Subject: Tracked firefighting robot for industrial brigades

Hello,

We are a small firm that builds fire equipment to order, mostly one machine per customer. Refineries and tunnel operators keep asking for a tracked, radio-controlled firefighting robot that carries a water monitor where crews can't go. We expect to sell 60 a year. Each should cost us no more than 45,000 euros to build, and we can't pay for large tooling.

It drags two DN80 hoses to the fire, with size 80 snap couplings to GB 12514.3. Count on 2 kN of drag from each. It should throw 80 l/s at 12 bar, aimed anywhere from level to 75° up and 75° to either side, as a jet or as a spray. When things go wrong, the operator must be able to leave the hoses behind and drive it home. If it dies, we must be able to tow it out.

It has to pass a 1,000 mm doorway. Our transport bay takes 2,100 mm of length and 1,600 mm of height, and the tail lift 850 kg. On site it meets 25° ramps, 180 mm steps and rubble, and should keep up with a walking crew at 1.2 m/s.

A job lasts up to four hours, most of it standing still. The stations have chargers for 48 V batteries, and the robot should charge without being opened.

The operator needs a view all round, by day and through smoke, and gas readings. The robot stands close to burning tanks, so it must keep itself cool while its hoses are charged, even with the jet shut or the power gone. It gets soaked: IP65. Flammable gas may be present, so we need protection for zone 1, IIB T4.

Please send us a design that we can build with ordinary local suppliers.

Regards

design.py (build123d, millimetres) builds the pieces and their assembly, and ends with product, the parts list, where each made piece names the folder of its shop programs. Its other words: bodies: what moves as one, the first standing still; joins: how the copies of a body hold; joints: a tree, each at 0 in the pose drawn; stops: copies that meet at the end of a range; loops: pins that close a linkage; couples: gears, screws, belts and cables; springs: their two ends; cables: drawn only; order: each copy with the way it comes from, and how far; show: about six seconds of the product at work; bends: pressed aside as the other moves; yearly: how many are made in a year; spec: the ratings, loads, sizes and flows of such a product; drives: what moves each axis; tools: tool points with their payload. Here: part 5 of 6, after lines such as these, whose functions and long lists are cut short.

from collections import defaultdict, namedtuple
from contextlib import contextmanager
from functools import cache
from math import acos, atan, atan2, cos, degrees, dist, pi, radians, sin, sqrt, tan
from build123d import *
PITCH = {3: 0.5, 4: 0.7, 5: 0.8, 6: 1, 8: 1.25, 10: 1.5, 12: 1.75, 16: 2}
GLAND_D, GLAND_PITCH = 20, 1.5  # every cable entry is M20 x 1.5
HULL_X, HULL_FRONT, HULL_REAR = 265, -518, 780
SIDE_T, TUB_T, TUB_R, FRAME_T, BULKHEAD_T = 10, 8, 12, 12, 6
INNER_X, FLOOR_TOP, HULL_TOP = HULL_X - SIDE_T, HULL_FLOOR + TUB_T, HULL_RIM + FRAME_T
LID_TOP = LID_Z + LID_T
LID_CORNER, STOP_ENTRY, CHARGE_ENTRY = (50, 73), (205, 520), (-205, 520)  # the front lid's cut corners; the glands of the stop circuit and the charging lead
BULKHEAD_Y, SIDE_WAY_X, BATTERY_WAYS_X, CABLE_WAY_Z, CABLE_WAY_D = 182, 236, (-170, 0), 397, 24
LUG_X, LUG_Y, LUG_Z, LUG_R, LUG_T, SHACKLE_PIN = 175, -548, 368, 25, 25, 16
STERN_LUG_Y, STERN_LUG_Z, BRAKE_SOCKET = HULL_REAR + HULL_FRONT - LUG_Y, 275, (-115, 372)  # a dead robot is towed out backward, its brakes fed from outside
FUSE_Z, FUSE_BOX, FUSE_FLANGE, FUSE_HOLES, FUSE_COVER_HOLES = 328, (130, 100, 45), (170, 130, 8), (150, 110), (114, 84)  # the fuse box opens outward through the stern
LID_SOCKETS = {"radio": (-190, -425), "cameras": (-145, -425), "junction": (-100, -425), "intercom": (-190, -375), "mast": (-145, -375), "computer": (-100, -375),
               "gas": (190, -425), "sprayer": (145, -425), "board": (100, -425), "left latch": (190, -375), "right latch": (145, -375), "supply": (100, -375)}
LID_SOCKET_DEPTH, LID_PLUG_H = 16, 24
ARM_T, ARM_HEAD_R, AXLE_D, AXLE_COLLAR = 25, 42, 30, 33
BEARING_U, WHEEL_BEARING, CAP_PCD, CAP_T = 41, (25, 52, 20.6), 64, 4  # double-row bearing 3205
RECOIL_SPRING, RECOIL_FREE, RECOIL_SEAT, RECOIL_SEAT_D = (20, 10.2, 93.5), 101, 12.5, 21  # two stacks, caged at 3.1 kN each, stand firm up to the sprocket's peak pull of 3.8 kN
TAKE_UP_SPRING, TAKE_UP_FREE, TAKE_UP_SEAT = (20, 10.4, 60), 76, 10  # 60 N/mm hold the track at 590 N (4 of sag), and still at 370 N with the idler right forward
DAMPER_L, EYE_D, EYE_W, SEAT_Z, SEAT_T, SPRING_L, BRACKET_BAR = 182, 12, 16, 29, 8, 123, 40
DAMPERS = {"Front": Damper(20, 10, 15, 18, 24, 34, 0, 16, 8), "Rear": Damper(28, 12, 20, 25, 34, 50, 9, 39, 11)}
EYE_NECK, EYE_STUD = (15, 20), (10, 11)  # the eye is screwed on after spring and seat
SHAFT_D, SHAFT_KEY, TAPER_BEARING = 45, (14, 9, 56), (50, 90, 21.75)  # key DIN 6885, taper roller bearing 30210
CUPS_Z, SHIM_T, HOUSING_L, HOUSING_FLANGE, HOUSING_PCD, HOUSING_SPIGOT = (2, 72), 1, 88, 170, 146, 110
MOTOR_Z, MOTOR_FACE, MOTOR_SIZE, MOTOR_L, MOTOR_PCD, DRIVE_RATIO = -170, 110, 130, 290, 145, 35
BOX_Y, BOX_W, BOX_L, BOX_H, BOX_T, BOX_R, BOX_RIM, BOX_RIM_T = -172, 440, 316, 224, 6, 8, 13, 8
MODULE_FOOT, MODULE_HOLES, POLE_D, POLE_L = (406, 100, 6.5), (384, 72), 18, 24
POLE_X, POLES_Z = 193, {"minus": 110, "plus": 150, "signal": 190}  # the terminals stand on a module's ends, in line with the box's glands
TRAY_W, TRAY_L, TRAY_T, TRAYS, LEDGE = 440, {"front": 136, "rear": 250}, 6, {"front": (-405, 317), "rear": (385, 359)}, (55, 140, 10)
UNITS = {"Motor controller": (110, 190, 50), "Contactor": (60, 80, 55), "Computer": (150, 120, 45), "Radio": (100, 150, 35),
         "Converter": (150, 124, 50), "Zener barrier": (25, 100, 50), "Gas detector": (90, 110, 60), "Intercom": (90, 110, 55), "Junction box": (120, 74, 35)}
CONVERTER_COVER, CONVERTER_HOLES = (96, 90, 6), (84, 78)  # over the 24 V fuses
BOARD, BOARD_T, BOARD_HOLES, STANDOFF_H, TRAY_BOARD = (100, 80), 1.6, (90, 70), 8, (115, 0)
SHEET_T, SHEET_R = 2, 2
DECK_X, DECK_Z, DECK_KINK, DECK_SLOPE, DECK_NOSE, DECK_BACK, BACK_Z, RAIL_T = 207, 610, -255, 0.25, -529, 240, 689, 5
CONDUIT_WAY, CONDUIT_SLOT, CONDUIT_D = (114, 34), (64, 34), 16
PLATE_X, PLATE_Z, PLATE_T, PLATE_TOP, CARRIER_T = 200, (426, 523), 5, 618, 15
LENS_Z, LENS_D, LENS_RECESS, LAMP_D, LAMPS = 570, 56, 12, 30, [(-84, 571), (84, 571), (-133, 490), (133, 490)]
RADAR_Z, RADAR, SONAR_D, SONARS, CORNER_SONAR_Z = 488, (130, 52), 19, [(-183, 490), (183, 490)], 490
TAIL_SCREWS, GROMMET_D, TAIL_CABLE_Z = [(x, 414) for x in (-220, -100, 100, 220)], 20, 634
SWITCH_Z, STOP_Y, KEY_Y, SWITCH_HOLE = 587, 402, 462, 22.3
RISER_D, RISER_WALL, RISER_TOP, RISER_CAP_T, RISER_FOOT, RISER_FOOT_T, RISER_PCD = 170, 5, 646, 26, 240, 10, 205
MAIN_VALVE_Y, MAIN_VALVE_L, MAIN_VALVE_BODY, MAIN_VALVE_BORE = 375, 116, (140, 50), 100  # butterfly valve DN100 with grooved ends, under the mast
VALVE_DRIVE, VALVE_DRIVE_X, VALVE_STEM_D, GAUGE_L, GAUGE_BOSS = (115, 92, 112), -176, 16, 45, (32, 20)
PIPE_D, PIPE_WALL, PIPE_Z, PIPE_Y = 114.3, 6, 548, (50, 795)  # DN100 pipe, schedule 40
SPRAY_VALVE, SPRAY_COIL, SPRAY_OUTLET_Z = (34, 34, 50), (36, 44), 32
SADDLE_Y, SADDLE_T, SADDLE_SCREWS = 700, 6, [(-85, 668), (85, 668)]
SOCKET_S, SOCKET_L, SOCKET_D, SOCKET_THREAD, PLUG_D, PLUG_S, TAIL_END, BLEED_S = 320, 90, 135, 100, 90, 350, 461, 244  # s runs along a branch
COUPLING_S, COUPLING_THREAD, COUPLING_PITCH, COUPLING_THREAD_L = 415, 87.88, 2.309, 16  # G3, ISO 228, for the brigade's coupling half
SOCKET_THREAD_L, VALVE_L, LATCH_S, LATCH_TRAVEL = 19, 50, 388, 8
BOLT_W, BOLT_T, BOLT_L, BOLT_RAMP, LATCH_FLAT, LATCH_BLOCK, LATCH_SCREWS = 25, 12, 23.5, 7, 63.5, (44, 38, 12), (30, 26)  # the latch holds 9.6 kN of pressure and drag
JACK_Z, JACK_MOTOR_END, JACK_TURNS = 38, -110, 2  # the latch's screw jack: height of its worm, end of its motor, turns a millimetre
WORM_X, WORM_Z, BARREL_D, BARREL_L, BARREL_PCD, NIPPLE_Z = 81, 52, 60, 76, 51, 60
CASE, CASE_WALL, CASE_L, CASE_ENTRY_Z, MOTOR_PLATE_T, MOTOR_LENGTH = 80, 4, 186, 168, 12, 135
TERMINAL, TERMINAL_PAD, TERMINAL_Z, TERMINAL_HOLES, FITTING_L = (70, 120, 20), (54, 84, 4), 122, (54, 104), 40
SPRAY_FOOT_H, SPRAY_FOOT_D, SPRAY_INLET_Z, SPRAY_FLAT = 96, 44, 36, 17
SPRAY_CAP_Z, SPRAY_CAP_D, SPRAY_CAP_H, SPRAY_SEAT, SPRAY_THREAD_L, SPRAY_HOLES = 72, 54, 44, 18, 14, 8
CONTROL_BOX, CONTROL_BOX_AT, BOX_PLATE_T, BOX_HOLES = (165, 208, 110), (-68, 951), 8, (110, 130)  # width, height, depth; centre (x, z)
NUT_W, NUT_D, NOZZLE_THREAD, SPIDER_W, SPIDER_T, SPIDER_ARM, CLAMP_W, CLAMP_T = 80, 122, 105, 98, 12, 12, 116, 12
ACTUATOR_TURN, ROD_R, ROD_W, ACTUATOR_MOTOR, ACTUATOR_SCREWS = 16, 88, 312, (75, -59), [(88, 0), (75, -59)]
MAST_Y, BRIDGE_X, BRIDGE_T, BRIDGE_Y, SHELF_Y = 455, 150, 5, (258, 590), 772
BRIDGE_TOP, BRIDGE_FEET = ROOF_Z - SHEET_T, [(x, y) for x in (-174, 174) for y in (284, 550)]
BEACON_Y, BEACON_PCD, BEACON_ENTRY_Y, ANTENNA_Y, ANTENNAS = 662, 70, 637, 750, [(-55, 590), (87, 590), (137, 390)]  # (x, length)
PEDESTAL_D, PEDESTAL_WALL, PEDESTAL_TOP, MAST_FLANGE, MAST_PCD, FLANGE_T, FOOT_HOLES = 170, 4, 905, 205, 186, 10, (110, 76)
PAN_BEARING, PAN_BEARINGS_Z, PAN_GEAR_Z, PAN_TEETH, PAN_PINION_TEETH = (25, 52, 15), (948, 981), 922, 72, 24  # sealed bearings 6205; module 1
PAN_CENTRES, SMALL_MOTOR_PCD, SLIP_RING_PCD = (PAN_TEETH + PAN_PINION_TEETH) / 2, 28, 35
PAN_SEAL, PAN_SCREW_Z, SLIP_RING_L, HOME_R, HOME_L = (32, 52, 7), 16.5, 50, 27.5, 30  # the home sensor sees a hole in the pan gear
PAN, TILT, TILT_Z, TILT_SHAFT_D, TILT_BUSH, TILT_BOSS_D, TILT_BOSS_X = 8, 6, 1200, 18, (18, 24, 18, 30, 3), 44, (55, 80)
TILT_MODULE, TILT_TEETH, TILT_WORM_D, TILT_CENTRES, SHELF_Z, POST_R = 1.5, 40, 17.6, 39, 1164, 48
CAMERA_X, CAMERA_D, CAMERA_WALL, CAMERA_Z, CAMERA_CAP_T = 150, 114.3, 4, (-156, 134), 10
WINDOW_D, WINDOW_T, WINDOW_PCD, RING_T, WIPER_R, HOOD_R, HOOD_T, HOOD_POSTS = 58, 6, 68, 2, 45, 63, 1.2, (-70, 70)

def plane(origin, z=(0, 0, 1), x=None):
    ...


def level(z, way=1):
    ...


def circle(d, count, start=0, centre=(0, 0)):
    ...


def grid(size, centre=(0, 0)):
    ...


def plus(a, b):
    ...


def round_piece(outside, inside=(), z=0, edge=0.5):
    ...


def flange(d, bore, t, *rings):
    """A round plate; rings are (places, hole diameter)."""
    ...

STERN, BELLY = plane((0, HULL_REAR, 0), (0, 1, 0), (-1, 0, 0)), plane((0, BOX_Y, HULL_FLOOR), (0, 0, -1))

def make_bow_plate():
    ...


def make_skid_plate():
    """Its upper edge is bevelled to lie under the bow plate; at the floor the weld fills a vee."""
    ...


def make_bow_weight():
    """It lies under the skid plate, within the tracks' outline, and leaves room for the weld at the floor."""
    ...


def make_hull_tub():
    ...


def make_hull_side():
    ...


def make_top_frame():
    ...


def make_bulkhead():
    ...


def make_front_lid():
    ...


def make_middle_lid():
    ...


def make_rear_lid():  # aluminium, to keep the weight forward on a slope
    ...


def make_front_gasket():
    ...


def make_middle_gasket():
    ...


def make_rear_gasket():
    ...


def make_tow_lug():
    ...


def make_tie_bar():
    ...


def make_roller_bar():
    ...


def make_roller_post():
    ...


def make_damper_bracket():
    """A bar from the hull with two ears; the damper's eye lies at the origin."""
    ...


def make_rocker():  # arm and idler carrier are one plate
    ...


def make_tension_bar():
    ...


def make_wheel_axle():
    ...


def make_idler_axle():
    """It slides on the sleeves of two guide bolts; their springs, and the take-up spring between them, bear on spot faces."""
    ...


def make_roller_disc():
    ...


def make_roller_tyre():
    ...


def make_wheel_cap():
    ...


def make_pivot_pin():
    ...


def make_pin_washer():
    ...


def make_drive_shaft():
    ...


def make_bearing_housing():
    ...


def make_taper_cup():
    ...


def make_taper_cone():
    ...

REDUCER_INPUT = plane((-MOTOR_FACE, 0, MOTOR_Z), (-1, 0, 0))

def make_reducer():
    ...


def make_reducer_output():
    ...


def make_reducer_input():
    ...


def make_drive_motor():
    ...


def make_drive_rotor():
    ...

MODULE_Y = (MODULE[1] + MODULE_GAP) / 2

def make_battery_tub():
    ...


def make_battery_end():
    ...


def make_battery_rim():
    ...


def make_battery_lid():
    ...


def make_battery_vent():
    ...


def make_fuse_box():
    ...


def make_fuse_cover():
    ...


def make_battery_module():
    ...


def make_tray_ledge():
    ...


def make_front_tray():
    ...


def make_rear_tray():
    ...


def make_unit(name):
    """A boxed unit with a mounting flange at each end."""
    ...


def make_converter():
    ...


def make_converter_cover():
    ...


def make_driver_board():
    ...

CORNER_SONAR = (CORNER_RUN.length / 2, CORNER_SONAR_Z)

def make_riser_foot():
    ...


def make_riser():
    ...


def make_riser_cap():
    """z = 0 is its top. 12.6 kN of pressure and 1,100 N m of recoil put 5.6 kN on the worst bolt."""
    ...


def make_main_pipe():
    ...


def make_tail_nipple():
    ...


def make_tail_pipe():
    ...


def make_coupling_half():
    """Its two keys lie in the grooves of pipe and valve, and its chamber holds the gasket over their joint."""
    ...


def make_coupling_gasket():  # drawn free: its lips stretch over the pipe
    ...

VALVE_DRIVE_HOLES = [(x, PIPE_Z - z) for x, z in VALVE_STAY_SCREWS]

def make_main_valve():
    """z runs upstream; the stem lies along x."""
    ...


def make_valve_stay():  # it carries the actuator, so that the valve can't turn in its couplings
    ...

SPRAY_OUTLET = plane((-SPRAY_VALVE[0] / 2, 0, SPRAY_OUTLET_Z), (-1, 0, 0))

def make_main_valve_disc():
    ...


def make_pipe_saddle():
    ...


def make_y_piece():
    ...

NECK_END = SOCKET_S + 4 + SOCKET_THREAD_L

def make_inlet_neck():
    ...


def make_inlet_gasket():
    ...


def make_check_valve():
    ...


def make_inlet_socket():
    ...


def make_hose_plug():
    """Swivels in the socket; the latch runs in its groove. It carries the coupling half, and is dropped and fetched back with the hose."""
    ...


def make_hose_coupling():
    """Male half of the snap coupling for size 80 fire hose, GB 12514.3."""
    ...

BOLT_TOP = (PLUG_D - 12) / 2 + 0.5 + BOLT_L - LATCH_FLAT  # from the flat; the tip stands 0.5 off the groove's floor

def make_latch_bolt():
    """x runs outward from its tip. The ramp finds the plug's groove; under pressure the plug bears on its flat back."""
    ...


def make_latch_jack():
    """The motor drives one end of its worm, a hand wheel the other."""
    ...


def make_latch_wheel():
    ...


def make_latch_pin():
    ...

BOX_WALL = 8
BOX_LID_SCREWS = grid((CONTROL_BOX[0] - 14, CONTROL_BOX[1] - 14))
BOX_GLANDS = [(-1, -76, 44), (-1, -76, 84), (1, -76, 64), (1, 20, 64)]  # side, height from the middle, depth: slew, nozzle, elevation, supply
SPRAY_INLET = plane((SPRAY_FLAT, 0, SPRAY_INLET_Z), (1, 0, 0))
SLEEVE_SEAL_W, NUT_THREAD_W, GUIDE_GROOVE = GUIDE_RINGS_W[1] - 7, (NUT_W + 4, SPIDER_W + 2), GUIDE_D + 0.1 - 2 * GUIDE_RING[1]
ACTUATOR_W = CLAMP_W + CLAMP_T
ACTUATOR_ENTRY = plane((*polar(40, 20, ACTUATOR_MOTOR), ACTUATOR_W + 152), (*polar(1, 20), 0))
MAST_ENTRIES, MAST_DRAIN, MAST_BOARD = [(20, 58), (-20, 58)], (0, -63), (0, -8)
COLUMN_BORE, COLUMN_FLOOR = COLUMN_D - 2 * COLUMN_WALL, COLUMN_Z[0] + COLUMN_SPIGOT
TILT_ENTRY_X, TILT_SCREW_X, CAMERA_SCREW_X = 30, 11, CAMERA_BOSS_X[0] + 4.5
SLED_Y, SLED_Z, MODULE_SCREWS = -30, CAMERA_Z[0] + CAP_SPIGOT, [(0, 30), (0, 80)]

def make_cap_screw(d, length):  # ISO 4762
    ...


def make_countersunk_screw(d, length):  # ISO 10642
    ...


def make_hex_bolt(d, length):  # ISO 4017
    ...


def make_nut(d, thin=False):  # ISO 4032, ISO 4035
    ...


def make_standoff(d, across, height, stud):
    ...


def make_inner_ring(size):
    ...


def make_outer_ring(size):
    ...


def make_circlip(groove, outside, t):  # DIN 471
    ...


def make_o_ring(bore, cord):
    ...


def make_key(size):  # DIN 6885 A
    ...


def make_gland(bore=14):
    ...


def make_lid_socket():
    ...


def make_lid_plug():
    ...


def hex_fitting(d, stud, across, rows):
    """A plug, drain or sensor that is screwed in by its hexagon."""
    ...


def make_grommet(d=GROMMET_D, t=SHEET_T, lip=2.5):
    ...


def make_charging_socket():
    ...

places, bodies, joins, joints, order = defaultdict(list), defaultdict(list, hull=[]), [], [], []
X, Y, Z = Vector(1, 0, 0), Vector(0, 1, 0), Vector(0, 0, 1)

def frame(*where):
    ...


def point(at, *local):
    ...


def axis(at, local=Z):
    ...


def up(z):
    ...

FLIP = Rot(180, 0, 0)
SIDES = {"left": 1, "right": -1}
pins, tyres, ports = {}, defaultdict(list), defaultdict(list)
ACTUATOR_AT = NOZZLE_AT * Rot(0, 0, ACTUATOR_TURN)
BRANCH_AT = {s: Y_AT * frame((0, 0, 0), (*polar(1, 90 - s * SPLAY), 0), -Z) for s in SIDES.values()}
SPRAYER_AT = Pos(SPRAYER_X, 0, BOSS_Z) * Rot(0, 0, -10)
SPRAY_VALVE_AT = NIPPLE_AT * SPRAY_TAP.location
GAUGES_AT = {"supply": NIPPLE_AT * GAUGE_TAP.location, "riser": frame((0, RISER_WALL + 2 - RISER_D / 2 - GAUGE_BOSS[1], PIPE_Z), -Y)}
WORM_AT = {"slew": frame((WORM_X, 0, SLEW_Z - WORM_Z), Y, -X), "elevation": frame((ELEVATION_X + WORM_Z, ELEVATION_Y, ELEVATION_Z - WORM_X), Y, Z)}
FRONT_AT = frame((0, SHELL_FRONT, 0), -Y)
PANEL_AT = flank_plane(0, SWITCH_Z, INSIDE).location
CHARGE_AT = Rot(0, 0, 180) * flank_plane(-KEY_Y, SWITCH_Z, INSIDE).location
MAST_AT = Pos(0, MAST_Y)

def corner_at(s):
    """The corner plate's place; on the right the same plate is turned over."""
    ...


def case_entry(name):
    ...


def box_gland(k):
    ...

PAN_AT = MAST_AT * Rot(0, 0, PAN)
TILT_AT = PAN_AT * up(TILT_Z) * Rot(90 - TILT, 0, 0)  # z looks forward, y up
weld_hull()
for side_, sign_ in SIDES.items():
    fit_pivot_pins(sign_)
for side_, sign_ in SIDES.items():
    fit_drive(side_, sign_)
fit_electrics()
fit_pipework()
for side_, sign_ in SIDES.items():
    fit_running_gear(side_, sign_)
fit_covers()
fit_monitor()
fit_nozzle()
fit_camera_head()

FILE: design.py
# ---------------------------------------------------------------- cables
# Supply rails
#   51.2 V, 125 A, 208 A peak: two battery modules in series, isolator, 200 A slow fuse, contactor, both motor controllers; 35 mm2.
#   51.2 V, 13 A: 20 A fuse to the converter and to the contactor's coil, back to the fuse box's minus stud; 2.5 mm2.
#   58.4 V, 20 A: from the charging socket through a 25 A fuse to the battery; 2.5 mm2. The charger stays in the fire station.
#   24 V, 25 A: the converter's outlets, each with CAN (load, fuse): computer (6, 7.5 A), hull board (2.8, 5 A), monitor board (7.5 and 9.5 peak, 12 A; 1.5 mm2),
#     main valve (1.7, 3 A), beacon (0.3, 1 A). The computer passes 24 V with Ethernet or CAN to radio, junction box, intercom, barrier, mast board and mast cameras.
#   24 V, 2 A, from a towing vehicle or a hand pack: the brake socket at the stern lifts both brakes of a dead robot, past the controllers.
# Loads and sensors
#   Track motors, 62 A, 104 A peak: their controllers (80 A, 160 A peak), three single cores of 16 mm2 each, on terminal studs.
#   Track brakes, 1 A, and encoders: the same controllers' brake output and encoder input, one screened cable each.
#   Stop button and key switch: in series in the contactor's coil circuit. Either cuts both controllers, and the brakes close; the contactor's auxiliary
#     contact opens the enable line. That drops the relay which feeds the bridges on each driver board, and shuts the main valve. The key's second contact switches the converter.
#     These signal cores run from the contactor through the fuse box, and on in the converter's cable.
#   Slew and elevation motors (2.5 A, 3.5 A peak) with absolute encoders, nozzle actuator (2.5 A) with end switches: monitor board, outputs 1, 3 and 2, black conduits.
#     Each output has an SSI port for such an encoder: 5 V, ground, and an RS-422 pair each for clock and data.
#   Main valve: its own open-shut control on CAN, which also reads the supply's pressure sensor. The riser's pressure sensor: junction box.
#   Spray valve (0.3 A, to keep it shut) and the two latch jacks (1.25 A) with end switches: hull board, outputs 1 to 3.
#   Pan motor (0.6 A) with encoder and home sensor: mast board, output 3. Tilt motor (0.8 A) with absolute encoder, and wiper: outputs 2 and 1, through the slip ring.
#   Mast cameras: a cable of their own from the computer's switch to the slip ring, and on through the hollow tilt shaft. Temperature probe: the thermal camera's input.
#   Slip ring, 20 of 24 ways: tilt motor 2, its encoder 6, wiper 2, the cameras' 24 V 2, two Ethernet links 8.
#   Driving camera, lamps, radar and range sensors: junction box. Gas detector: Zener barrier. Antennas: radio, coaxial cables.
cables = []
STEEL_CONDUIT = "stainless steel"


def spot(place):
    return place.position if isinstance(place, Location) else Vector(place)


def draw_in(d, finish, through, core=0):
    """core is the cable inside a conduit."""
    cables.extend({"d": size, "finish": skin, "through": through} for size, skin in ((d, finish), (core, "black rubber")) if size)


def run(d, *corners, body="hull"):
    """Straight runs from corner to corner, joined by bends of over three diameters' radius."""
    spots = [spot(c) for c in corners]
    ways = [(b - a).normalized() for a, b in zip(spots, spots[1:])]
    through = [(spots[0], ways[0])]
    for corner, before, after in zip(spots[1:], ways, ways[1:]):
        back = 3.2 * d * tan(radians(before.get_angle(after)) / 2)
        through += [(corner - before * back, before), (corner + after * back, after)] if back > 0.1 else []
    through.append((spots[-1], ways[-1]))
    kept = [p for k, p in enumerate(through) if k == 0 or (p[0] - through[k - 1][0]).length > 0.5]
    return [[body, list(p), list(way)] for p, way in kept]


def hang(*through):
    """A hanging loop through (body, place); where the place is a fitting."""
    spots, last = [spot(place) for _, place in through], len(through) - 1
    ways = [Vector(axis(place)) * (-1 if k == last else 1) if isinstance(place, Location) else
            ((spots[k + 1] - spots[k]).normalized() + (spots[k] - spots[k - 1]).normalized()).normalized() for k, (_, place) in enumerate(through)]
    return [[body, list(p), list(way)] for (body, _), p, way in zip(through, spots, ways)]


def cable(d, *corners, body="hull", finish="black rubber", core=0):
    draw_in(d, finish, run(d, *corners, body=body), core)


def conduit(d, finish, *through, core=0):
    draw_in(d, finish, hang(*through), core)


def rise(place, z):
    return Vector(spot(place).X, spot(place).Y, z)


def arch(d, a, b, z, *between, **more):
    """Up from a, along at height z, and down to b."""
    cable(d, a, rise(a, z), *[(*p, z) for p in between], rise(b, z), b, **more)


def hairpin(d, a, b, reach, **more):
    cable(d, a, a * up(reach), b * up(reach), b, **more)


def lid_plug(name):
    return Pos(*LID_SOCKETS[name], LID_TOP + LID_PLUG_H)


def lid_socket(name):
    return Pos(*LID_SOCKETS[name], LID_TOP - LID_SOCKET_DEPTH)

def wire_power():
    z, (minus_x, plus_x), behind, before = CABLE_WAY_Z, BATTERY_WAYS_X, BOX_L / 2 + 60, BULKHEAD_Y - 40
    near, far = MODULE_Y - POLE_D / 2, MODULE_Y + POLE_D / 2
    pole = lambda name, s, y: Vector(s * POLE_X, BOX_Y + y, FLOOR_TOP + BOX_T + POLES_Z[name])
    (fuse,), (contactor,), (right, left), (computer,) = (ports[name] for name in ("Fuse", "Contactor", "Motor controller", "Computer"))
    low = spot(fuse[1]).Z
    cable(11, pole("plus", 1, -near), pole("plus", 1, -near / 2), pole("minus", 1, near / 2), pole("minus", 1, near), finish="orange rubber")
    cable(11, pole("plus", -1, far), pole("plus", -1, behind), (plus_x, before, z), (plus_x, 226, z), (plus_x, 226, spot(fuse[0]).Z), fuse[0], finish="red rubber")
    cable(11, pole("minus", -1, -near), pole("minus", -1, behind), (minus_x, before, z), right[0])
    cable(11, fuse[1], fuse[1] * up(160), contactor[3] * up(35), contactor[3], finish="red rubber")
    cable(6, fuse[2], fuse[2] * up(160), contactor[2] * up(35), contactor[2])
    cable(5, left[8], left[8] * up(40), (110, 570, low), fuse[3] * up(90), fuse[3])
    inlet = CHARGE_AT * up(-30) * FLIP
    cable(7, inlet, inlet * up(28), (*CHARGE_ENTRY, LID_TOP + 50), (*CHARGE_ENTRY, low + 14), fuse[4] * up(70), fuse[4])
    hairpin(11, right[6], left[9], 130)
    cable(8, fuse[5], fuse[5] * up(60), (SIDE_WAY_X, 610, z), (SIDE_WAY_X, -352, z), (20, -352, z), (20, -432, z), rise(lid_socket("supply"), z), lid_socket("supply"))
    release = STERN.location * Pos(*BRAKE_SOCKET, -30) * FLIP
    for feed, (supply, *phases, signals, _), (*studs, encoder, brake) in zip((contactor[1], contactor[0]), (left[:6], right[5::-1]), ports["Drive motor"]):
        cable(11, feed, feed * up(160), supply * up(45), supply, finish="red rubber")
        for port, stud in zip(phases, studs):
            cable(8, port, port * up(100), stud * up(36), stud, finish="orange rubber")
        cable(7, signals, signals * up(86), encoder * up(34), encoder, finish="green rubber")
        x, _, height = spot(brake * up(19))
        cable(5, release, release * up(50), (x, 640, low - 12), (x, 560, height), brake * up(19), brake)
    turn = pole("signal", -1, behind - 15)
    cable(6, pole("signal", 1, -near), pole("signal", 1, near))
    cable(6, pole("signal", -1, far), turn, (-SIDE_WAY_X - 8, turn.Y, turn.Z), (-SIDE_WAY_X - 8, spot(computer[4]).Y, z - 6), rise(computer[4], z - 6), computer[4])
    cable(6, computer[5], rise(computer[5], z), (-SIDE_WAY_X, -350, z), (-SIDE_WAY_X, 215, z), (-SIDE_WAY_X, 545, z + 18), (spot(right[7]).X, 545, z + 18), right[7] * up(25), right[7])
    hairpin(6, right[9], left[6], 112)
    key, stop = (PANEL_AT * Pos(at, 0, SHEET_T - 47) * FLIP for at in (KEY_Y, STOP_Y))
    hairpin(5, key * Pos(-4, 0), stop, 20)
    cable(6, key * Pos(4, 0), key * Pos(4, 0, 22), (*STOP_ENTRY, LID_TOP + 50), (*STOP_ENTRY, z + 18), (spot(contactor[4]).X, STOP_ENTRY[1], z + 18), contactor[4] * up(20), contactor[4])


def wire_front_bay():
    (computer,), (radio,), (converter,), (barrier,), board = ports["Computer"], ports["Radio"], ports["Converter"], ports["Zener barrier"], ports["Driver board"][0]
    arch(5, computer[7], barrier[1], 400)
    leads = {"intercom": computer[0], "mast": computer[1], "junction": computer[2], "computer": computer[3], "radio": computer[6], "cameras": computer[8], "gas": barrier[0],
             "board": board[0], "sprayer": board[1], "right latch": board[2], "left latch": board[3]}
    for k, (name, port) in enumerate(leads.items()):  # a loop in each lets the lid rise 200
        socket = spot(lid_socket(name))
        across, way = 50 if socket.X < 0 else -80, 1 if socket.Y > spot(port).Y else -1
        arch(6, port, socket, 396 + 6 * (k % 4), *[(across, TRAYS["front"][0] + 35 * way * s) for s in (-1, 1)])
    junction, low = ports["Junction box"][0], LID_TOP + 58
    for d, name, port in ((6, "computer", converter[0]), (6, "board", converter[3]), (8, "supply", converter[4])):
        arch(d, lid_plug(name), port, low + 24)
    arch(6, lid_plug("intercom"), ports["Intercom"][0][0], low + 26)
    arch(6, lid_plug("radio"), radio[3], low + 36)
    arch(6, lid_plug("gas"), ports["Gas detector"][0][0], low + 30)
    arch(8, lid_plug("junction"), junction[1], low + 8)
    gauge = GAUGES_AT["riser"] * up(GAUGE_L)
    cable(4, gauge, gauge * up(24), (-85, -240, PIPE_Z), (-85, -370, PIPE_Z), rise(junction[0], PIPE_Z), junction[0])
    face = FRONT_AT * up(PLATE_T)
    backs = [face * Pos(*p, -depth) * FLIP for spots, depth in (([(0, LENS_Z)], 60), (LAMPS, 36), ([(0, RADAR_Z)], 34), (SONARS, 18)) for p in spots]
    backs += [corner_at(s) * Pos(*CORNER_SONAR) * (up(-18) * FLIP if s > 0 else up(18 - SHEET_T)) for s in SIDES.values()]
    for back, port in zip(sorted(backs, key=lambda at: at.position.X), junction[2:]):
        z = max(spot(back).Z, low)
        cable(4, back, back * up(14), *[rise(back * up(44), z)] * (spot(back).Z < low), rise(port, z), port)


def wire_stern():
    (radio,), (converter,), side, high = ports["Radio"], ports["Converter"], RISER_D / 2 + 16, LID_TOP + 72
    for k, (x, _) in enumerate(ANTENNAS):
        lane, z, y = -side - 11, LID_TOP + 26 + 8 * k, 590 - 12 * k
        cable(6, radio[k], rise(radio[k], high - 10), (lane, 230, z), (lane, y, z), (lane, y, TAIL_CABLE_Z), (x, y, TAIL_CABLE_Z), (x, ANTENNA_Y, TAIL_CABLE_Z), (x, ANTENNA_Y, BRIDGE_TOP - 10))
    port, z = converter[2], LID_TOP + 38
    cable(6, port, rise(port, high + 6), (-side, -150, z), (-side, BEACON_ENTRY_Y, z), (-side, BEACON_ENTRY_Y, TAIL_CABLE_Z + 7), (0, BEACON_ENTRY_Y, TAIL_CABLE_Z + 7), (0, BEACON_ENTRY_Y, BRIDGE_TOP))
    port, x, half = converter[1], VALVE_DRIVE_X + VALVE_DRIVE[0] / 2 - 14, VALVE_DRIVE[2] / 2
    cable(6, port, rise(port, high), (x, -200, high), (x, MAIN_VALVE_Y - half, high))
    gauge, socket = GAUGES_AT["supply"] * up(GAUGE_L), frame((x, MAIN_VALVE_Y + half, PIPE_Z + 20), Y)
    cable(4, gauge, gauge * up(16), rise(socket * up(22), spot(gauge).Z), socket * up(22), socket)
    port, z, solenoid = lid_plug("sprayer"), LID_TOP + 60, SPRAY_VALVE_AT * frame((SPRAY_COIL[0] / 2, 0, SPRAY_VALVE[2] + 28), X)
    cable(6, port, rise(port, z), (side, -200, z), rise(solenoid * up(30), z), solenoid * up(30), solenoid)
    for k, (name, s) in enumerate(SIDES.items()):
        port, z, under, jack = lid_plug(f"{name} latch"), LID_TOP + 44 + 8 * k, LID_TOP + 16, BRANCH_AT[s] * Pos(LATCH_FLAT + JACK_Z, 0, LATCH_S + JACK_MOTOR_END)
        cable(6, port, rise(port, z), (side, -200, z), (side, SADDLE_Y + 14, z), (side - 20, SADDLE_Y + 36, under), (s * 30, SADDLE_Y + 36, under), (s * 30, HULL_REAR + 20, under),
              BRANCH_AT[s] * Pos(76, 0, 90), BRANCH_AT[s] * Pos(76, 0, 170), jack * up(-40), jack)


def wire_monitor():
    (x, y), board = CONDUIT_WAY, ports["Driver board"][1]
    port, z, outlet = ports["Converter"][0][5], DECK_Z - 54, SPRAY_VALVE_AT * SPRAY_OUTLET.location * up(FITTING_L)
    cable(CONDUIT_D, port, rise(port, z), (x - 8, -120, z), (x, y - 12, z), (x, y - 12, DECK_Z), finish=STEEL_CONDUIT, core=8)
    ends = [box_gland(k) * up(FITTING_L) for k in range(len(BOX_GLANDS))]
    conduit(CONDUIT_D, STEEL_CONDUIT, ("hull", Pos(x, y - 12, DECK_Z)), ("hull", (140, -8, 680)), ("slew", (140, -44, 780)), ("slew", (124, -74, 836)), ("slew", (33, -78, 925)), ("slew", (-60, -84, 962)),
            ("slew", (-170, -150, 978)), ("slew", (-250, -206, 944)), ("slew", (-258, -256, 888)), ("slew", (-200, -262, 864)), ("slew", (-132, -212, 876)), ("slew", (-130, -110, 880)),
            ("slew", (-200, 20, 895)), ("slew", (-262, 95, 950)), ("slew", ends[3]), core=8)
    below = run(CONDUIT_D, outlet, outlet * up(110), (x, 215, z), (x, y + 12, z), (x, y + 12, DECK_Z))  # the sprayer's water hose, corrugated, DN12
    draw_in(CONDUIT_D, STEEL_CONDUIT, below[:-1] + hang(("hull", Pos(x, y + 12, DECK_Z)), ("hull", (151, 6, 690)), ("slew", (190, -83, 778)), ("slew", (185, -133, 838)), ("slew", (109, -147, 921)),
                                                        ("slew", (57, -126, 990)), ("slew", (-29, -53, 1062)), ("slew", SPRAYER_AT * SPRAY_INLET.location * up(FITTING_L))))
    entry = ACTUATOR_AT * ACTUATOR_ENTRY.location
    slew, elevation = (run(6, case_entry(name) * up(FITTING_L), case_entry(name) * up(-CASE / 2), WORM_AT[name] * up(BARREL_L + MOTOR_PLATE_T + MOTOR_LENGTH), body="slew") for name in WORM_AT)
    leads = [(18, board[3], [("slew", (116, 132, 915)), ("slew", (98, 200, 952)), ("slew", case_entry("slew") * up(FITTING_L))], slew),
             (22, board[2], [("slew", (140, 146, 870)), ("slew", (228, 90, 862)), ("slew", (310, -110, 895)), ("elevation", (300, -262, 985)), ("elevation", entry * up(FITTING_L))],
              run(6, entry * up(FITTING_L), entry * up(-10), body="elevation")),
             (18, board[1], [("slew", (-262, 90, 836)), ("slew", (-276, 40, 760)), ("slew", case_entry("elevation") * up(FITTING_L))], elevation)]

    def in_box(k, port):
        return run(6, port, port * up(BOX_GLANDS[k][2] - BOX_WALL - STANDOFF_H - BOARD_T), box_gland(k) * up(-36), ends[k], body="slew")

    for k, (d, port, loop, tail) in enumerate(leads):  # each lead runs unbroken from the board through its conduit
        conduit(d, "black rubber", ("slew", ends[k]), *loop)
        draw_in(6, "black rubber", in_box(k, port)[:-1] + hang(("slew", ends[k]), *loop) + tail[1:])
    draw_in(6, "black rubber", in_box(3, board[0]))


def wire_camera_head():
    board, side, top, under = ports["Driver board"][2], RISER_D / 2 + 16, BRIDGE_TOP + 70, BRIDGE_TOP - 58
    ring = MAST_AT * Pos(0, 6, PEDESTAL_TOP - SLIP_RING_L)
    for k, (name, entry, end) in enumerate(zip(("mast", "cameras"), MAST_ENTRIES, (board[0], ring))):
        port, z, (x, y), back = lid_plug(name), LID_TOP + 50 + 9 * k, plus(entry, (0, MAST_Y)), MAST_Y + 95 - 12 * k
        cable(8, port, rise(port, z), (-side, -200, z), (-side, back, z), (-side, back, under - 10 + 10 * k), (x, y, under - 10 + 10 * k), (x, y, top), rise(end, top + 50 * k), end)
    for port, end in ((board[3], (PAN_CENTRES, 0, -110)), (board[3], (-HOME_R, 0, PAN_GEAR_Z - 1 - HOME_L - PEDESTAL_TOP)), (board[2], (4, -3, -SLIP_RING_L)), (board[1], (-4, -3, -SLIP_RING_L))):
        end = MAST_AT * up(PEDESTAL_TOP) * Pos(*end)
        cable(4, port, port * up(24), end * up(-24), end)
    rotor = PAN_AT * up(PEDESTAL_TOP + 25)
    cable(4, rotor * Pos(0, 3.5), PAN_AT * Pos(0, 3.5, SHELF_Z - 96), PAN_AT * Pos(0, TILT_CENTRES - 16, SHELF_Z - 96), body="pan")
    for s in SIDES.values():
        shaft, tube = PAN_AT * Pos(s * TILT_ENTRY_X, 0, TILT_Z), TILT_AT * Pos(s * CAMERA_X)
        back, below = 92 - (80 if s > 0 else 100), PAN_AT * Pos(s * 26, -8, SHELF_Z)
        cable(4, rotor * Pos(s * 3, -2), PAN_AT * Pos(s * 3, -2, COLUMN_FLOOR + 20), below * up(-50), below, body="pan")
        conduit(4, "black rubber", ("pan", below), ("tilt", shaft * up(-13)), ("tilt", shaft * frame((s * 13, 0, 0), X * -s)))
        cable(4, shaft * Pos(s * 13), tube * Pos(-s * 34), tube * Pos(-s * 34, 0, -125), tube * Pos(0, 0, -125), tube * Pos(0, 0, back), body="tilt")  # the loop lets the sled out
        end = CAMERA_Z[1] + CAMERA_CAP_T - (30 if s > 0 else 44)
        cable(3, tube * Pos(25, 0, 30), tube * Pos(40, 0, 30), tube * Pos(28, -36, 10), tube * Pos(0, -WIPER_R, 10), tube * Pos(0, -WIPER_R, end), body="tilt")


wire_power()
wire_front_bay()
wire_stern()
wire_monitor()
wire_camera_head()

# ---------------------------------------------------------------- the product
STEEL, SHEET, STAINLESS, ALUMINIUM = "mild steel S235", "steel DC01", "stainless steel 304", "aluminium 6061-T6"
BLACK, RED, GREY = "black paint", "#e0202c paint", "#55565a paint"
MADE = [
    (STEEL, BLACK, "Hull tub, Hull side, Bow plate, Skid plate, Bow weight, Top frame, Bulkhead, Tray ledge, Tow lug, Tie bar, Roller bar, Roller post, Damper bracket, Front lid, Middle lid, Front plate, Mast bridge, Valve stay"),
    (STEEL, GREY, "Outer beam, Trailing arm, Rocker, Front disc, Tension bar, Bearing housing, Battery tub, Battery end, Battery rim, Battery lid"),
    (STEEL, RED, "Deck rail"),
    ("aluminium 5052-H32", BLACK, "Rear lid, Pipe saddle"),
    (ALUMINIUM, BLACK, "Tail nipple, Tail pipe, Inlet neck"),
    ("aluminium A356", BLACK, "Y-piece"),
    (SHEET, RED, "Left flank, Right flank, Left shoulder, Right shoulder, Corner plate, Corner step, Cowl front"),
    (SHEET, BLACK, "Deck, Deck hatch, Nose hood, Tail hood, Left cheek, Right cheek, Riser shroud"),
    ("steel C45", "blackened steel", "Pin washer, Tilt worm, Pan gear, Pan pinion, Worm, Worm wheel"),
    ("steel C45", "#3a3b3e zinc steel", "Wheel axle, Idler axle, Pivot pin, Pivot hub"),
    ("steel C45", "zinc steel", "Sprocket, Sprocket hub, Hub washer, Drive shaft"),
    ("spring steel", BLACK, "Stiff spring, Soft spring, Front spring"),
    (ALUMINIUM, "#55565a anodised", "Wheel disc, Roller disc, Wheel cap, Pivot cap"),
    (ALUMINIUM, "#26272a anodised", "Spring seat, Front spring seat, Inlet socket, Hose plug, Nozzle body, Baffle, Pattern sleeve, Actuator clamp, Spray head, Spray cap"),
    (ALUMINIUM, RED, "Swivel cover, Worm cap, Terminal cover, Motor plate"),
    (ALUMINIUM, "aluminium", "Sensor carrier, Worm spacer, Tilt shelf"),
    ("aluminium 5052-H32", "aluminium", "Front tray, Rear tray, Camera sled"),
    (STAINLESS, BLACK, "Riser foot, Riser, Riser cap, Main pipe"),
    (STAINLESS, RED, "Top elbow, Waterway loop, Outlet elbow, Elevation spindle, Nozzle adapter, Swivel housing, Box plate, Motor case, Elevation case, Motor case end"),
    (STAINLESS, "stainless steel", "Slew spindle, Base flange, Rating plate, Spider, Baffle stem, Spray foot, Latch bolt, Switch panel, Pedestal, Pedestal foot, Pedestal flange, Pan floor, Tilt shaft, Hood post"),
    (STAINLESS, "polished stainless steel", "Pan body, Pan carrier, Pan spindle, Column, Column cap, Tilt boss, Camera boss, Camera tube, Window cap, Rear cap, Window ring, Window guard, Camera hood"),
    ("phosphor bronze", "bronze", "Tilt wheel, Thrust fork"),
    ("acetal (POM)", "#303032 plastic", "Knob"),
    ("rubber NR", "black rubber", "Wheel tyre, Roller tyre"),
    ("rubber NBR", "black rubber", "Front gasket, Middle gasket, Rear gasket, Inlet gasket, Window gasket"),
    ("FR4", "green", "Driver board"),
]
pieces = {name: {"folder": name.lower().replace(" ", "_").replace("-", "_"), "material": material, "finish": finish} for material, finish, names in MADE for name in names.split(", ")}


def thread(male, d, face, length, spots=((0, 0),), pitch=None):
    """Threads that run from a plane against its normal."""
    return [{"male": male, "d": d, "pitch": pitch or PITCH[d], "from": point(face.location, *p), "to": point(face.location, *p, -length)} for p in spots]


def buy(name, material, finish, threads=(), **parts):
    """parts: the pieces of one bought unit, with their grams; an underscore stands for a space."""
    for k, (piece, grams) in enumerate(parts.items()):
        pieces[piece.replace("_", " ")] = {"bought": name, "material": material, "finish": finish, "grams": grams, **({"threads": threads} if threads and not k else {})}


for name_, threads_ in {
    "Inlet neck": thread(True, SOCKET_THREAD, level(NECK_END), SOCKET_THREAD_L, pitch=2), "Inlet socket": thread(False, SOCKET_THREAD, level(SOCKET_S, -1), SOCKET_THREAD_L, pitch=2),
    "Hose plug": thread(True, COUPLING_THREAD, level(COUPLING_S + COUPLING_THREAD_L), COUPLING_THREAD_L, pitch=COUPLING_PITCH),
    "Spray head": thread(True, GLAND_D, level(-14, -1), 11, pitch=GLAND_PITCH) + thread(True, 16, level(SPRAY_CAP_Z + SPRAY_CAP_H), SPRAY_THREAD_L, pitch=1.5),
    "Spray foot": thread(True, GLAND_D, level(-14, -1), 11, pitch=GLAND_PITCH) + thread(False, GLAND_D, level(SPRAY_FOOT_H), SPRAY_THREAD_L, pitch=GLAND_PITCH),
    "Spray cap": thread(False, 16, level(SPRAY_CAP_Z + SPRAY_CAP_H), SPRAY_THREAD_L, pitch=1.5),
    "Nozzle adapter": thread(True, NOZZLE_THREAD, level(SPIDER_W), SPIDER_W - NUT_THREAD_W[0], pitch=2),
    "Nozzle body": thread(False, NOZZLE_THREAD, level(NUT_THREAD_W[0], -1), NUT_THREAD_W[1] - NUT_THREAD_W[0], pitch=2),
}.items():
    pieces[name_]["threads"] = threads_
for name_ in places:
    kind_, _, size_ = name_.rpartition(" ")
    if standard_ := {"Cap screw": "ISO4762", "Button screw": "ISO7380", "Countersunk screw": "ISO10642", "Set screw": "ISO4026", "Hex bolt": "ISO4017", "Locknut": "ISO4032", "Thin nut": "ISO4035"}.get(kind_):
        pieces[name_] = {"bought": f"{standard_} {size_}", "finish": "blackened steel" if name_ == "Countersunk screw M6x25" else "stainless steel"}
    elif kind_ == "O-ring":
        pieces[name_] = {"bought": f"ORING {size_}", "material": "rubber EPDM"}
    elif name_.startswith("Bearing 6"):
        pieces[name_] = {"bought": "BEARING " + name_.split()[1]}

ENTRY = thread(True, GLAND_D, level(0), 8, pitch=GLAND_PITCH)
buy("rubber track 150 x 72 x 42, endless, steel-corded, antistatic", "rubber NR", "#2e3034 rubber", Track=24000)
buy("right-angle planetary reducer 142, 35:1, 650 N m, hollow output 45", "steel", GREY, thread(False, 10, level(-SIDE_T), 16, circle(HOUSING_PCD, 6)) + thread(False, 8, REDUCER_INPUT, 18, circle(MOTOR_PCD, 4, 45)),
    Reducer=17500, Reducer_output=1700, Reducer_input=1000)
buy("brushless servo motor 130, 48 V 3 kW 3000 rpm, with 16 N m 24 V spring brake and 2500-line encoder", "aluminium", BLACK, Drive_motor=11000, Drive_rotor=3500)
buy("taper roller bearing 30210, 50 x 90 x 21.75", "bearing steel", "ground steel", Taper_bearing_cup=190, Taper_bearing_cone=340)
buy("split piston guide ring 92 x 87 x 9.5, PTFE with bronze", "PTFE", "brown plastic", Guide_ring=20)
buy("laminated shim ring 82 x 89.8 x 1, peels by 0.05", "steel", "steel", Bearing_shim=8)
buy("double-row angular contact ball bearing 3205-2RS, 25 x 52 x 20.6", "bearing steel", "ground steel", Bearing_3205_outer_ring=110, Bearing_3205_inner_ring=70)
buy("angular contact ball bearing 7003, 17 x 35 x 10", "bearing steel", "ground steel", Bearing_7003_outer_ring=24, Bearing_7003_inner_ring=15)
buy("deep groove ball bearing 61920-2RS, 100 x 140 x 20, 41.5 kN static", "bearing steel", "ground steel", Swivel_bearing_outer_ring=460, Swivel_bearing_inner_ring=370)
buy("double-lip seal for a 50 mm shaft, 72 outside, 8 wide", "rubber NBR", "black rubber", Shaft_seal=32)
buy("double-lip seal for a 16 mm shaft, 28 outside, 7 wide", "rubber NBR", "black rubber", Worm_seal=6)
buy("double-lip seal for a 32 mm shaft, 52 outside, 7 wide", "rubber NBR", "black rubber", Pan_seal=18)
buy("flanged sintered bush 30 x 38 x 20, flange 46 x 4", "sintered bronze", "bronze", Pivot_bush=70)
buy("flanged sintered bush 18 x 24 x 18, flange 30 x 3", "sintered bronze", "bronze", Tilt_bush=28)
buy("shaft circlip DIN 471 25 x 1.2, groove 23.9 x 1.3", "spring steel", "blackened steel", Circlip_25=2)
buy("shaft circlip DIN 471 30 x 1.5, groove 28.6 x 1.6", "spring steel", "blackened steel", Circlip_30=3)
buy("shaft circlip DIN 471 100 x 3, groove 96.5 x 3.15", "spring steel", "blackened steel", Circlip_100=50)
buy("parallel key DIN6885 A 14 x 9 x 56, steel C45", "steel C45", "steel", Key_14x9x56=52)
buy("parallel key DIN6885 A 8 x 7 x 20, steel C45", "steel C45", "steel", Key_8x7x20=8)
for (kind_, size_), seat_, grams_ in zip(DAMPERS.items(), ("Front spring seat", "Spring seat"), ((145, 170, 5), (235, 260, 10))):
    buy(f"oil damper with rubber bump stop and 10 kN end stops, tube {size_.tube}, {DAMPER_L} between eye and fork, stroke {size_.droop + size_.bump}", "steel", "blackened steel",
        thread(True, size_.tube, level(DAMPER_L - EYE_NECK[1]), 22, pitch=1.5) + thread(True, EYE_STUD[0], level(DAMPER_L - EYE_NECK[1], -1), EYE_STUD[1]),
        **dict(zip((f"{kind_}_damper", f"{kind_}_damper_rod", f"{kind_}_bump_stop"), grams_)))
    pieces[seat_]["threads"] = thread(False, size_.tube, level(SEAT_T), SEAT_T, pitch=1.5)
    pieces[f"{kind_} bump stop"].update(material="rubber NR", finish="black rubber")
    pieces[f"{kind_} damper rod"]["threads"] = thread(False, 8, plane((-ARM_T / 2 - 0.3, 0, 0), X), 7)
buy("screw-on damper eye M10, bore 12, 16 wide", "steel", "blackened steel", thread(False, EYE_STUD[0], level(-EYE_NECK[1], -1), EYE_STUD[1] + 1), Damper_eye=32)
buy(f"die spring ISO 10243 20 x 10, heavy, free length {TAKE_UP_FREE}, 60 N/mm", "spring steel", BLACK, **{"Take-up spring": 70})
buy(f"stack of 33 nested pairs of disc springs DIN 2093 20 x 10.2 x 1.25 on a hardened washer, free length {RECOIL_FREE}, 415 N/mm", "spring steel", "blackened steel", Recoil_spring=155)
buy("hardened spacer sleeve, 13 outside, bore 10.2, 35 long", "steel", "zinc steel", Cage_sleeve=14)
buy("bow shackle 12 mm with screw pin, 2 t", "stainless steel 316", "stainless steel", thread(False, SHACKLE_PIN, level(-LUG_T / 2 - 0.5), 13), Shackle=280, Shackle_pin=100)
pieces["Shackle pin"]["threads"] = thread(True, SHACKLE_PIN, level(-LUG_T / 2), 13.5)
buy("LiFePO4 battery module 25.6 V 105 Ah, cased, 356 x 140 x 214, with protection board and thermistor", "aluminium", "#2a5db0 plastic", Battery_module=20000)
buy("brushless motor controller 48 V, 80 A, 160 A peak, CAN, with brake output", "aluminium", "aluminium", Motor_controller=1500)
buy("sealed DC contactor 48 V 350 A with precharge", "PBT-GF30", "black plastic", Contactor=450)
buy("flameproof fuse box 80 V for a wall, with 250 A battery isolator, minus stud, and fuses of 200 A (slow), 25 A and 20 A", "aluminium", BLACK,
    thread(False, 5, level(FUSE_FLANGE[2]), 12, grid(FUSE_COVER_HOLES)), Fuse=1200, Fuse_cover=320)
buy("flame-arresting relief vent M20 x 1.5 with dip tube, bore 12, opens at 0.1 bar", "stainless steel 304", "stainless steel", ENTRY, Battery_vent=110)
buy("rubber grommet for a 20 mm hole, 20 x 15, 6 mm panel", "rubber EPDM", "black rubber", Vent_grommet=3)
buy("potted bulkhead connector M20 x 1.5, flameproof, keyed, 16 A or signal insert", "brass", "nickel", ENTRY + thread(True, 16, level(14), 8, pitch=0.75), Lid_socket=45)
buy("keyed cable connector with coupling ring M16 x 0.75, IP67", "brass", "nickel", thread(False, 16, level(14), 8, pitch=0.75), Lid_plug=25)
buy("flameproof breather drain M20 x 1.5", "stainless steel 304", "stainless steel", ENTRY, Breather_drain=45)
buy("fanless computer 24 V 25 W with CAN, network switch and attitude sensor", "aluminium", "aluminium", Computer=1100)
buy("command and video radio 24 V 15 W with encoder, encapsulated, IP67", "aluminium", "aluminium", Radio=600)
buy("flameproof DC converter 48 V to 24 V, 25 A, with remote on input, CAN hub, and five outlet fuses under a cover", "aluminium", "aluminium",
    thread(False, 5, level(UNITS["Converter"][2]), 12, grid(CONVERTER_HOLES)), Converter=1300, Converter_cover=140)
buy("Zener barrier, 4 channels", "PA6", "#2a5db0 plastic", Zener_barrier=150)
buy("eight-gas detector, intrinsically safe", "stainless steel 304", "stainless steel", Gas_detector=1400)
buy("loudspeaker and microphone unit 24 V 10 W", "aluminium", BLACK, Intercom=700)
buy("brass cable gland M20 x 1.5, flameproof, cable 6 to 14 mm", "brass", "nickel", ENTRY, Cable_gland=45)
buy("fitting M20 x 1.5 for flameproof flexible conduit", "stainless steel 304", "stainless steel", ENTRY, Conduit_fitting=130)
buy("rubber grommet for a 20 mm hole, 20 x 15, 2 mm panel", "rubber EPDM", "black rubber", Grommet=2)
buy("rubber grommet for a 24 mm hole, 24 x 19, 6 mm panel", "rubber EPDM", "black rubber", Bulkhead_grommet=4)
buy("hardened spacer sleeve for a damper's eye, 12 outside, bore 8.2, 16.8 long", "steel", "zinc steel", Damper_sleeve=8)
buy("hardened spacer sleeve for a damper's fork, 12 outside, bore 8.2, 25.6 long", "steel", "zinc steel", Ear_sleeve=12)
buy("oval rubber grommet for a 64 x 34 slot, 2 mm panel", "rubber EPDM", "black rubber", Conduit_grommet=7)
buy("round spacer 6 x 3.2 x 5", "brass", "nickel", Fork_spacer=1)
buy("increased-safety junction box with twelve sockets", "aluminium", "aluminium", Junction_box=400)
buy("screw plug M20 x 1.5, DIN 908, with captive seal", "stainless steel 304", RED, ENTRY, Screw_plug=40)
buy("grease nipple M6, DIN 71412 A", "steel", "zinc steel", thread(True, 6, level(0), 5), Grease_nipple=3)
buy("hexagon standoff M3 x 8, male and female", "brass", "nickel", thread(True, 3, level(0), 6) + thread(False, 3, level(STANDOFF_H), 6), Board_standoff=2)
buy("hexagon standoff M5 x 130, male and female", "steel", "zinc steel", thread(True, 5, level(0), 8) + thread(False, 5, level(SHELF_Z - COLUMN_FLOOR), 10), Shelf_post=56)
buy("dual-plate check valve insert DN80 PN16, leaves open, with a 3 mm frost drain", "stainless steel 316", "stainless steel", Check_valve=650)
buy("sealed lead screw jack with worm gearbox, 2.5 kN, stroke 8, 1.5 mm/s, self-locking, with 24 V 30 W gear motor, end switches, hand wheel and M6 stud", "aluminium", BLACK, Latch_jack=650, Latch_pin=28, Latch_wheel=50)
buy("fire hose snap coupling GB 12514.3 size 80, male half, with G3 female thread and seal", "aluminium", "#26272a anodised",
    thread(False, COUPLING_THREAD, level(COUPLING_S, -1), COUPLING_THREAD_L, pitch=COUPLING_PITCH), Hose_coupling=260)
buy("grooved-end butterfly valve DN100 PN16, 116 long, EPDM seat, with 24 V 40 W open-shut actuator, 60 N m, CAN, shuts on its own capacitor", "stainless steel 316", BLACK,
    thread(False, 6, level(VALVE_DRIVE[2] / 2), 12, VALVE_DRIVE_HOLES), Main_valve=5600, Main_valve_disc=800)
buy("housing half of a rigid grooved pipe coupling DN100, AWWA C606, 25 bar", "ductile iron", RED, Coupling_half=750)
buy("lip gasket for a grooved pipe coupling DN100", "rubber EPDM", "black rubber", Coupling_gasket=110)
buy("welding socket M20 x 1.5, 32 x 20", "stainless steel 304", BLACK, thread(False, GLAND_D, level(GAUGE_BOSS[1]), GAUGE_BOSS[1], pitch=GLAND_PITCH), Sensor_boss=75)
buy("pressure sensor 0 to 25 bar, 4 to 20 mA, M20 x 1.5, with seal", "stainless steel 316", "stainless steel", ENTRY, Pressure_sensor=120)
buy("hexagon screw plug M12 with seal", "brass", "brass", thread(True, 12, level(0), 9), Bleed_plug=22)
pieces["Latch pin"]["threads"] = thread(True, 6, level(BOLT_TOP), 8)
buy("planetary gear motor 42 mm, 24 V, 53 rpm, 6 N m, IP65, multi-turn absolute SSI encoder for 5 V", "steel", "steel", thread(False, 4, level(0), 10, circle(35, 4)), Monitor_motor=720, Monitor_motor_shaft=17)
buy("planetary gear motor 36 mm, 24 V, 20 rpm, 3 N m, encoder", "steel", "steel", thread(False, 3, level(0), 10, circle(SMALL_MOTOR_PCD, 4)), Pan_motor=420, Pan_motor_shaft=17)
buy("planetary gear motor 36 mm, 24 V, 130 rpm, 1 N m, multi-turn absolute SSI encoder for 5 V", "steel", "steel", thread(False, 3, level(0), 10, circle(SMALL_MOTOR_PCD, 4)), Tilt_motor=400, Tilt_motor_shaft=17)
buy("electric linear actuator 24 V, 1500 N, 5 mm/s, stroke 30, with end switches", "aluminium", "#303032 paint", thread(False, 6, level(ACTUATOR_W, -1), 16, [(x, -y) for x, y in ACTUATOR_SCREWS])
    + thread(False, GLAND_D, ACTUATOR_ENTRY, 10, pitch=GLAND_PITCH), Actuator=2100, Actuator_rod=250)
buy("flameproof enclosure 165 x 208 x 118, with lid", "aluminium", RED, thread(False, 6, level(CONTROL_BOX[2]), 16, BOX_LID_SCREWS) + thread(False, 3, level(BOX_WALL), 7, grid(BOARD_HOLES))
    + [t for s, y, z in BOX_GLANDS for t in thread(False, GLAND_D, plane((s * CONTROL_BOX[0] / 2, y, z), X * s), BOX_WALL, pitch=GLAND_PITCH)], Control_box=2600, Control_box_lid=730)
buy("angle solenoid valve 24 V 8 W, normally open, bore 12, 16 bar, ports with O-rings", "stainless steel 304", "stainless steel",
    thread(True, GLAND_D, level(0), 12, pitch=GLAND_PITCH) + thread(False, GLAND_D, SPRAY_OUTLET, 10, pitch=GLAND_PITCH), Spray_valve=620)
buy("swivel end M20 x 1.5 with seal, for corrugated stainless water hose DN12 PN25", "stainless steel 304", "stainless steel", ENTRY, Hose_end=140)
buy("capsule slip ring 22 mm, 24 ways, 2 A and two Ethernet links", "aluminium", "black plastic", Slip_ring=60, Slip_ring_rotor=15)
buy("inductive proximity sensor M5, 5 V", "stainless steel 304", "stainless steel", thread(True, 5, level(0), HOME_L), Home_sensor=4)
for name_, piece_, grams_ in (("zoom block camera 1920 x 1080, 24 V 5 W", "Zoom_camera", 320), ("thermal camera core 384 x 288, 24 V 3 W", "Thermal_camera", 240)):
    buy(name_, "aluminium", "black plastic", thread(False, 4, plane((0, SLED_Y, 0), -Y), 8, MODULE_SCREWS), **{piece_: grams_})
buy("toughened glass window 57.8 x 6, with a step 51.6 x 2", "glass", "clear", Glass_window=50)
buy("germanium window 57.8 x 6", "glass", "#30343a glass", Germanium_window=84)
buy("infrared temperature probe 10 mm", "stainless steel 304", "stainless steel", Temperature_probe=15)
buy("camera wiper 24 V 1 W, 0.1 N m, gear motor with arm", "stainless steel 304", "stainless steel", Wiper_drive=22, Wiper_arm=8)
buy("silicone wiper strip 50 x 2 x 4.7", "silicone", "black rubber", Wiper_blade=1)
buy("flameproof beacon and sounder 24 V 5 W, caged", "aluminium", "#f0b810 paint", thread(False, 6, level(0, -1), 14, circle(BEACON_PCD, 2)), Beacon=1500, Beacon_dome=350, Beacon_cage=130)
pieces["Beacon dome"]["finish"], pieces["Beacon cage"]["finish"] = "#e04038 plastic", "stainless steel"
buy("glass-fibre antenna 590 mm, N-type", "glass fibre", "black plastic", thread(True, 16, level(0), 10, pitch=1), Long_antenna=300)
buy("glass-fibre antenna 390 mm, N-type", "glass fibre", "black plastic", thread(True, 16, level(0), 10, pitch=1), Short_antenna=220)
buy("driving camera 24 V 4 W, flameproof", "stainless steel 304", "stainless steel", Driving_camera=505, Driving_lens=15)
pieces["Driving lens"].update(material="glass", finish="#30343a glass")

buy("LED lamp 24 V 5 W, encapsulated", "aluminium", "#e8e6dc plastic", Lamp=60)
buy("obstacle radar 24 V 3 W, flush frame", "PBT-GF30", "#303032 plastic", Radar=260)
buy("ultrasonic range sensor 19 mm, sealed", "PA6", "black plastic", Range_sensor=14)
buy("emergency stop button 22 mm, 40 mm head, twist release, 2 NC", "PA6", "red plastic", thread(True, 22, level(0), 13, pitch=1.5), Stop_button=56)
buy("flameproof key-operated isolator, 22 mm mounting, 2 NO", "PA6", "black plastic", thread(True, 22, level(0), 13, pitch=1.5), Key_switch=50)
buy("charging socket 60 V 20 A, 22 mm mounting, with screw cap", "aluminium", "nickel", thread(True, 22, level(0), 13, pitch=1.5), Charging_socket=60)
buy("brake release socket 24 V 3 A with blocking diodes, 22 mm mounting, with screw cap", "aluminium", "nickel", thread(True, 22, level(0), 13, pitch=1.5), Brake_socket=60)
buy("fixing ring M22 x 1.5", "PA6", "grey plastic", thread(False, 22, level(6), 6, pitch=1.5), Switch_nut=4)


def copies(name, piece):
    return [at * piece for at in places[name]]


if __name__ == "__main__":
    assembly = Compound(children=[
        *copies("Hull tub", make_hull_tub()),  # Hull tub
        *copies("Hull side", make_hull_side()),  # Hull side
        *copies("Skid plate", make_skid_plate()),  # Skid plate
        *copies("Bow plate", make_bow_plate()),  # Bow plate
        *copies("Bow weight", make_bow_weight()),  # Bow weight
        *copies("Bulkhead", make_bulkhead()),  # Bulkhead
        *copies("Tray ledge", make_tray_ledge()),  # Tray ledge
        *copies("Tie bar", make_tie_bar()),  # Tie bar
        *copies("Roller bar", make_roller_bar()),  # Roller bar
        *copies("Damper bracket", make_damper_bracket()),  # Damper bracket
        *copies("Tow lug", make_tow_lug()),  # Tow lug
        *copies("Top frame", make_top_frame()),  # Top frame
        *copies("Bulkhead grommet", make_grommet(CABLE_WAY_D, BULKHEAD_T)),  # Bulkhead grommet
        *copies("Pivot pin", make_pivot_pin()),  # Pivot pin
        *copies("Pin washer", make_pin_washer()),  # Pin washer
        *copies("Cap screw M16x35", make_cap_screw(16, 35)),  # Cap screw M16x35
        *copies("Reducer", make_reducer()),  # Reducer
        *copies("Reducer output", make_reducer_output()),  # Reducer output
        *copies("Reducer input", make_reducer_input()),  # Reducer input
        *copies("Drive motor", make_drive_motor()),  # Drive motor
        *copies("Drive rotor", make_drive_rotor()),  # Drive rotor
        *copies("Cap screw M8x25", make_cap_screw(8, 25)),  # Cap screw M8x25
        *copies("Drive shaft", make_drive_shaft()),  # Drive shaft
        *copies("Taper bearing cup", make_taper_cup()),  # Taper bearing cup
        *copies("Taper bearing cone", make_taper_cone()),  # Taper bearing cone
        *copies("Bearing housing", make_bearing_housing()),  # Bearing housing
        *copies("Shaft seal", round_piece([(72, 8)], [(TAPER_BEARING[0], 8)])),  # Shaft seal
        *copies("Key 14x9x56", make_key(SHAFT_KEY)),  # Key 14x9x56
        *copies("Bearing shim", flange(TAPER_BEARING[1] - 0.2, 82, SHIM_T)),  # Bearing shim
        *copies("Cap screw M10x35", make_cap_screw(10, 35)),  # Cap screw M10x35
        *copies("Battery tub", make_battery_tub()),  # Battery tub
        *copies("Battery end", make_battery_end()),  # Battery end
        *copies("Battery rim", make_battery_rim()),  # Battery rim
        *copies("Cap screw M6x12", make_cap_screw(6, 12)),  # Cap screw M6x12
        *copies("Battery module", make_battery_module()),  # Battery module
        *copies("Cap screw M5x12", make_cap_screw(5, 12)),  # Cap screw M5x12
        *copies("Cable gland", make_gland()),  # Cable gland
        *copies("Battery lid", make_battery_lid()),  # Battery lid
        *copies("Countersunk screw M6x16", make_countersunk_screw(6, 16)),  # Countersunk screw M6x16
        *copies("Front tray", make_front_tray()),  # Front tray
        *copies("Cap screw M6x16", make_cap_screw(6, 16)),  # Cap screw M6x16
        *copies("Computer", make_unit("Computer")),  # Computer
        *copies("Cap screw M4x10", make_cap_screw(4, 10)),  # Cap screw M4x10
        *copies("Radio", make_unit("Radio")),  # Radio
        *copies("Converter", make_converter()),  # Converter
        *copies("Converter cover", make_converter_cover()),  # Converter cover
        *copies("Zener barrier", make_unit("Zener barrier")),  # Zener barrier
        *copies("Rear tray", make_rear_tray()),  # Rear tray
        *copies("Motor controller", make_unit("Motor controller")),  # Motor controller
        *copies("Contactor", make_unit("Contactor")),  # Contactor
        *copies("Fuse", make_fuse_box()),  # Fuse
        *copies("Fuse cover", make_fuse_cover()),  # Fuse cover
        *copies("Brake socket", make_charging_socket()),  # Brake socket
        *copies("Battery vent", make_battery_vent()),  # Battery vent
        *copies("Vent grommet", make_grommet(GROMMET_D, BOX_T, 1.5)),  # Vent grommet
        *copies("Lid socket", make_lid_socket()),  # Lid socket
        *copies("Lid plug", make_lid_plug()),  # Lid plug
        *copies("Board standoff", make_standoff(3, 5.5, STANDOFF_H, 6)),  # Board standoff
        *copies("Driver board", make_driver_board()),  # Driver board
        *copies("Cap screw M3x6", make_cap_screw(3, 6)),  # Cap screw M3x6
        *copies("Front gasket", make_front_gasket()),  # Front gasket
        *copies("Front lid", make_front_lid()),  # Front lid
        *copies("Cap screw M8x20", make_cap_screw(8, 20)),  # Cap screw M8x20
        *copies("Junction box", make_unit("Junction box")),  # Junction box
        *copies("Cap screw M4x8", make_cap_screw(4, 8)),  # Cap screw M4x8
        *copies("Middle gasket", make_middle_gasket()),  # Middle gasket
        *copies("Middle lid", make_middle_lid()),  # Middle lid
        *copies("Gas detector", make_unit("Gas detector")),  # Gas detector
        *copies("Intercom", make_unit("Intercom")),  # Intercom
        *copies("Rear gasket", make_rear_gasket()),  # Rear gasket
        *copies("Rear lid", make_rear_lid()),  # Rear lid
        *copies("Riser foot", make_riser_foot()),  # Riser foot
        *copies("Riser", make_riser()),  # Riser
        *copies("Main pipe", make_main_pipe()),  # Main pipe
        *copies("Riser cap", make_riser_cap()),  # Riser cap
        *copies("Sensor boss", round_piece([GAUGE_BOSS], [(GLAND_D, GAUGE_BOSS[1])])),  # Sensor boss
        *copies("Coupling gasket", make_coupling_gasket()),  # Coupling gasket
        *copies("Main valve", make_main_valve()),  # Main valve
        *copies("Main valve disc", make_main_valve_disc()),  # Main valve disc
        *copies("Valve stay", make_valve_stay()),  # Valve stay
        *copies("Tail pipe", make_tail_pipe()),  # Tail pipe
        *copies("Tail nipple", make_tail_nipple()),  # Tail nipple
        *copies("Coupling half", make_coupling_half()),  # Coupling half
        *copies("Hex bolt M12x60", make_hex_bolt(12, 60)),  # Hex bolt M12x60
        *copies("Locknut M12", make_nut(12)),  # Locknut M12
        *copies("Pressure sensor", hex_fitting(GLAND_D, 8, 27, [(22, GAUGE_L)])),  # Pressure sensor
        *copies("Bleed plug", hex_fitting(12, 9, 19, [(16, 9)])),  # Bleed plug
        *copies("Pipe saddle", make_pipe_saddle()),  # Pipe saddle
        *copies("Y-piece", make_y_piece()),  # Y-piece
        *copies("Inlet neck", make_inlet_neck()),  # Inlet neck
        *copies("Cap screw M10x20", make_cap_screw(10, 20)),  # Cap screw M10x20
        *copies("Cap screw M8x16", make_cap_screw(8, 16)),  # Cap screw M8x16
        *copies("Check valve", make_check_valve()),  # Check valve
        *copies("Inlet gasket", make_inlet_gasket()),  # Inlet gasket
        *copies("Inlet socket", make_inlet_socket()),  # Inlet socket
        *copies("Hose plug", make_hose_plug()),  # Hose plug
        *copies("Hose coupling", make_hose_coupling()),  # Hose coupling
        *copies("O-ring 85x3", make_o_ring(85, 3)),  # O-ring 85x3
        *copies("Latch jack", make_latch_jack()),  # Latch jack
        *copies("Latch wheel", make_latch_wheel()),  # Latch wheel
        *copies("Latch pin", make_latch_pin()),  # Latch pin
        *copies("Latch bolt", make_latch_bolt()),  # Latch bolt
        *copies("Cap screw M4x20", make_cap_screw(4, 20)),  # Cap screw M4x20
        *copies("Roller post", make_roller_post()),  # Roller post
        *copies("Wheel axle", make_wheel_axle()),  # Wheel axle
        *copies("Roller disc", make_roller_disc()),  # Roller disc
        *copies("Roller tyre", make_roller_tyre()),  # Roller tyre
        *copies("Bearing 3205 inner ring", make_inner_ring(WHEEL_BEARING)),  # Bearing 3205 inner ring
        *copies("Bearing 3205 outer ring", make_outer_ring(WHEEL_BEARING)),  # Bearing 3205 outer ring
        *copies("Circlip 25", make_circlip(23.9, 30, 1.2)),  # Circlip 25
        *copies("Wheel cap", make_wheel_cap()),  # Wheel cap
        *copies("Cap screw M8x45", make_cap_screw(8, 45)),  # Cap screw M8x45
        *copies("Rocker", make_rocker()),  # Rocker
        *copies("Tension bar", make_tension_bar()),  # Tension bar
        *copies("Idler axle", make_idler_axle()),  # Idler axle
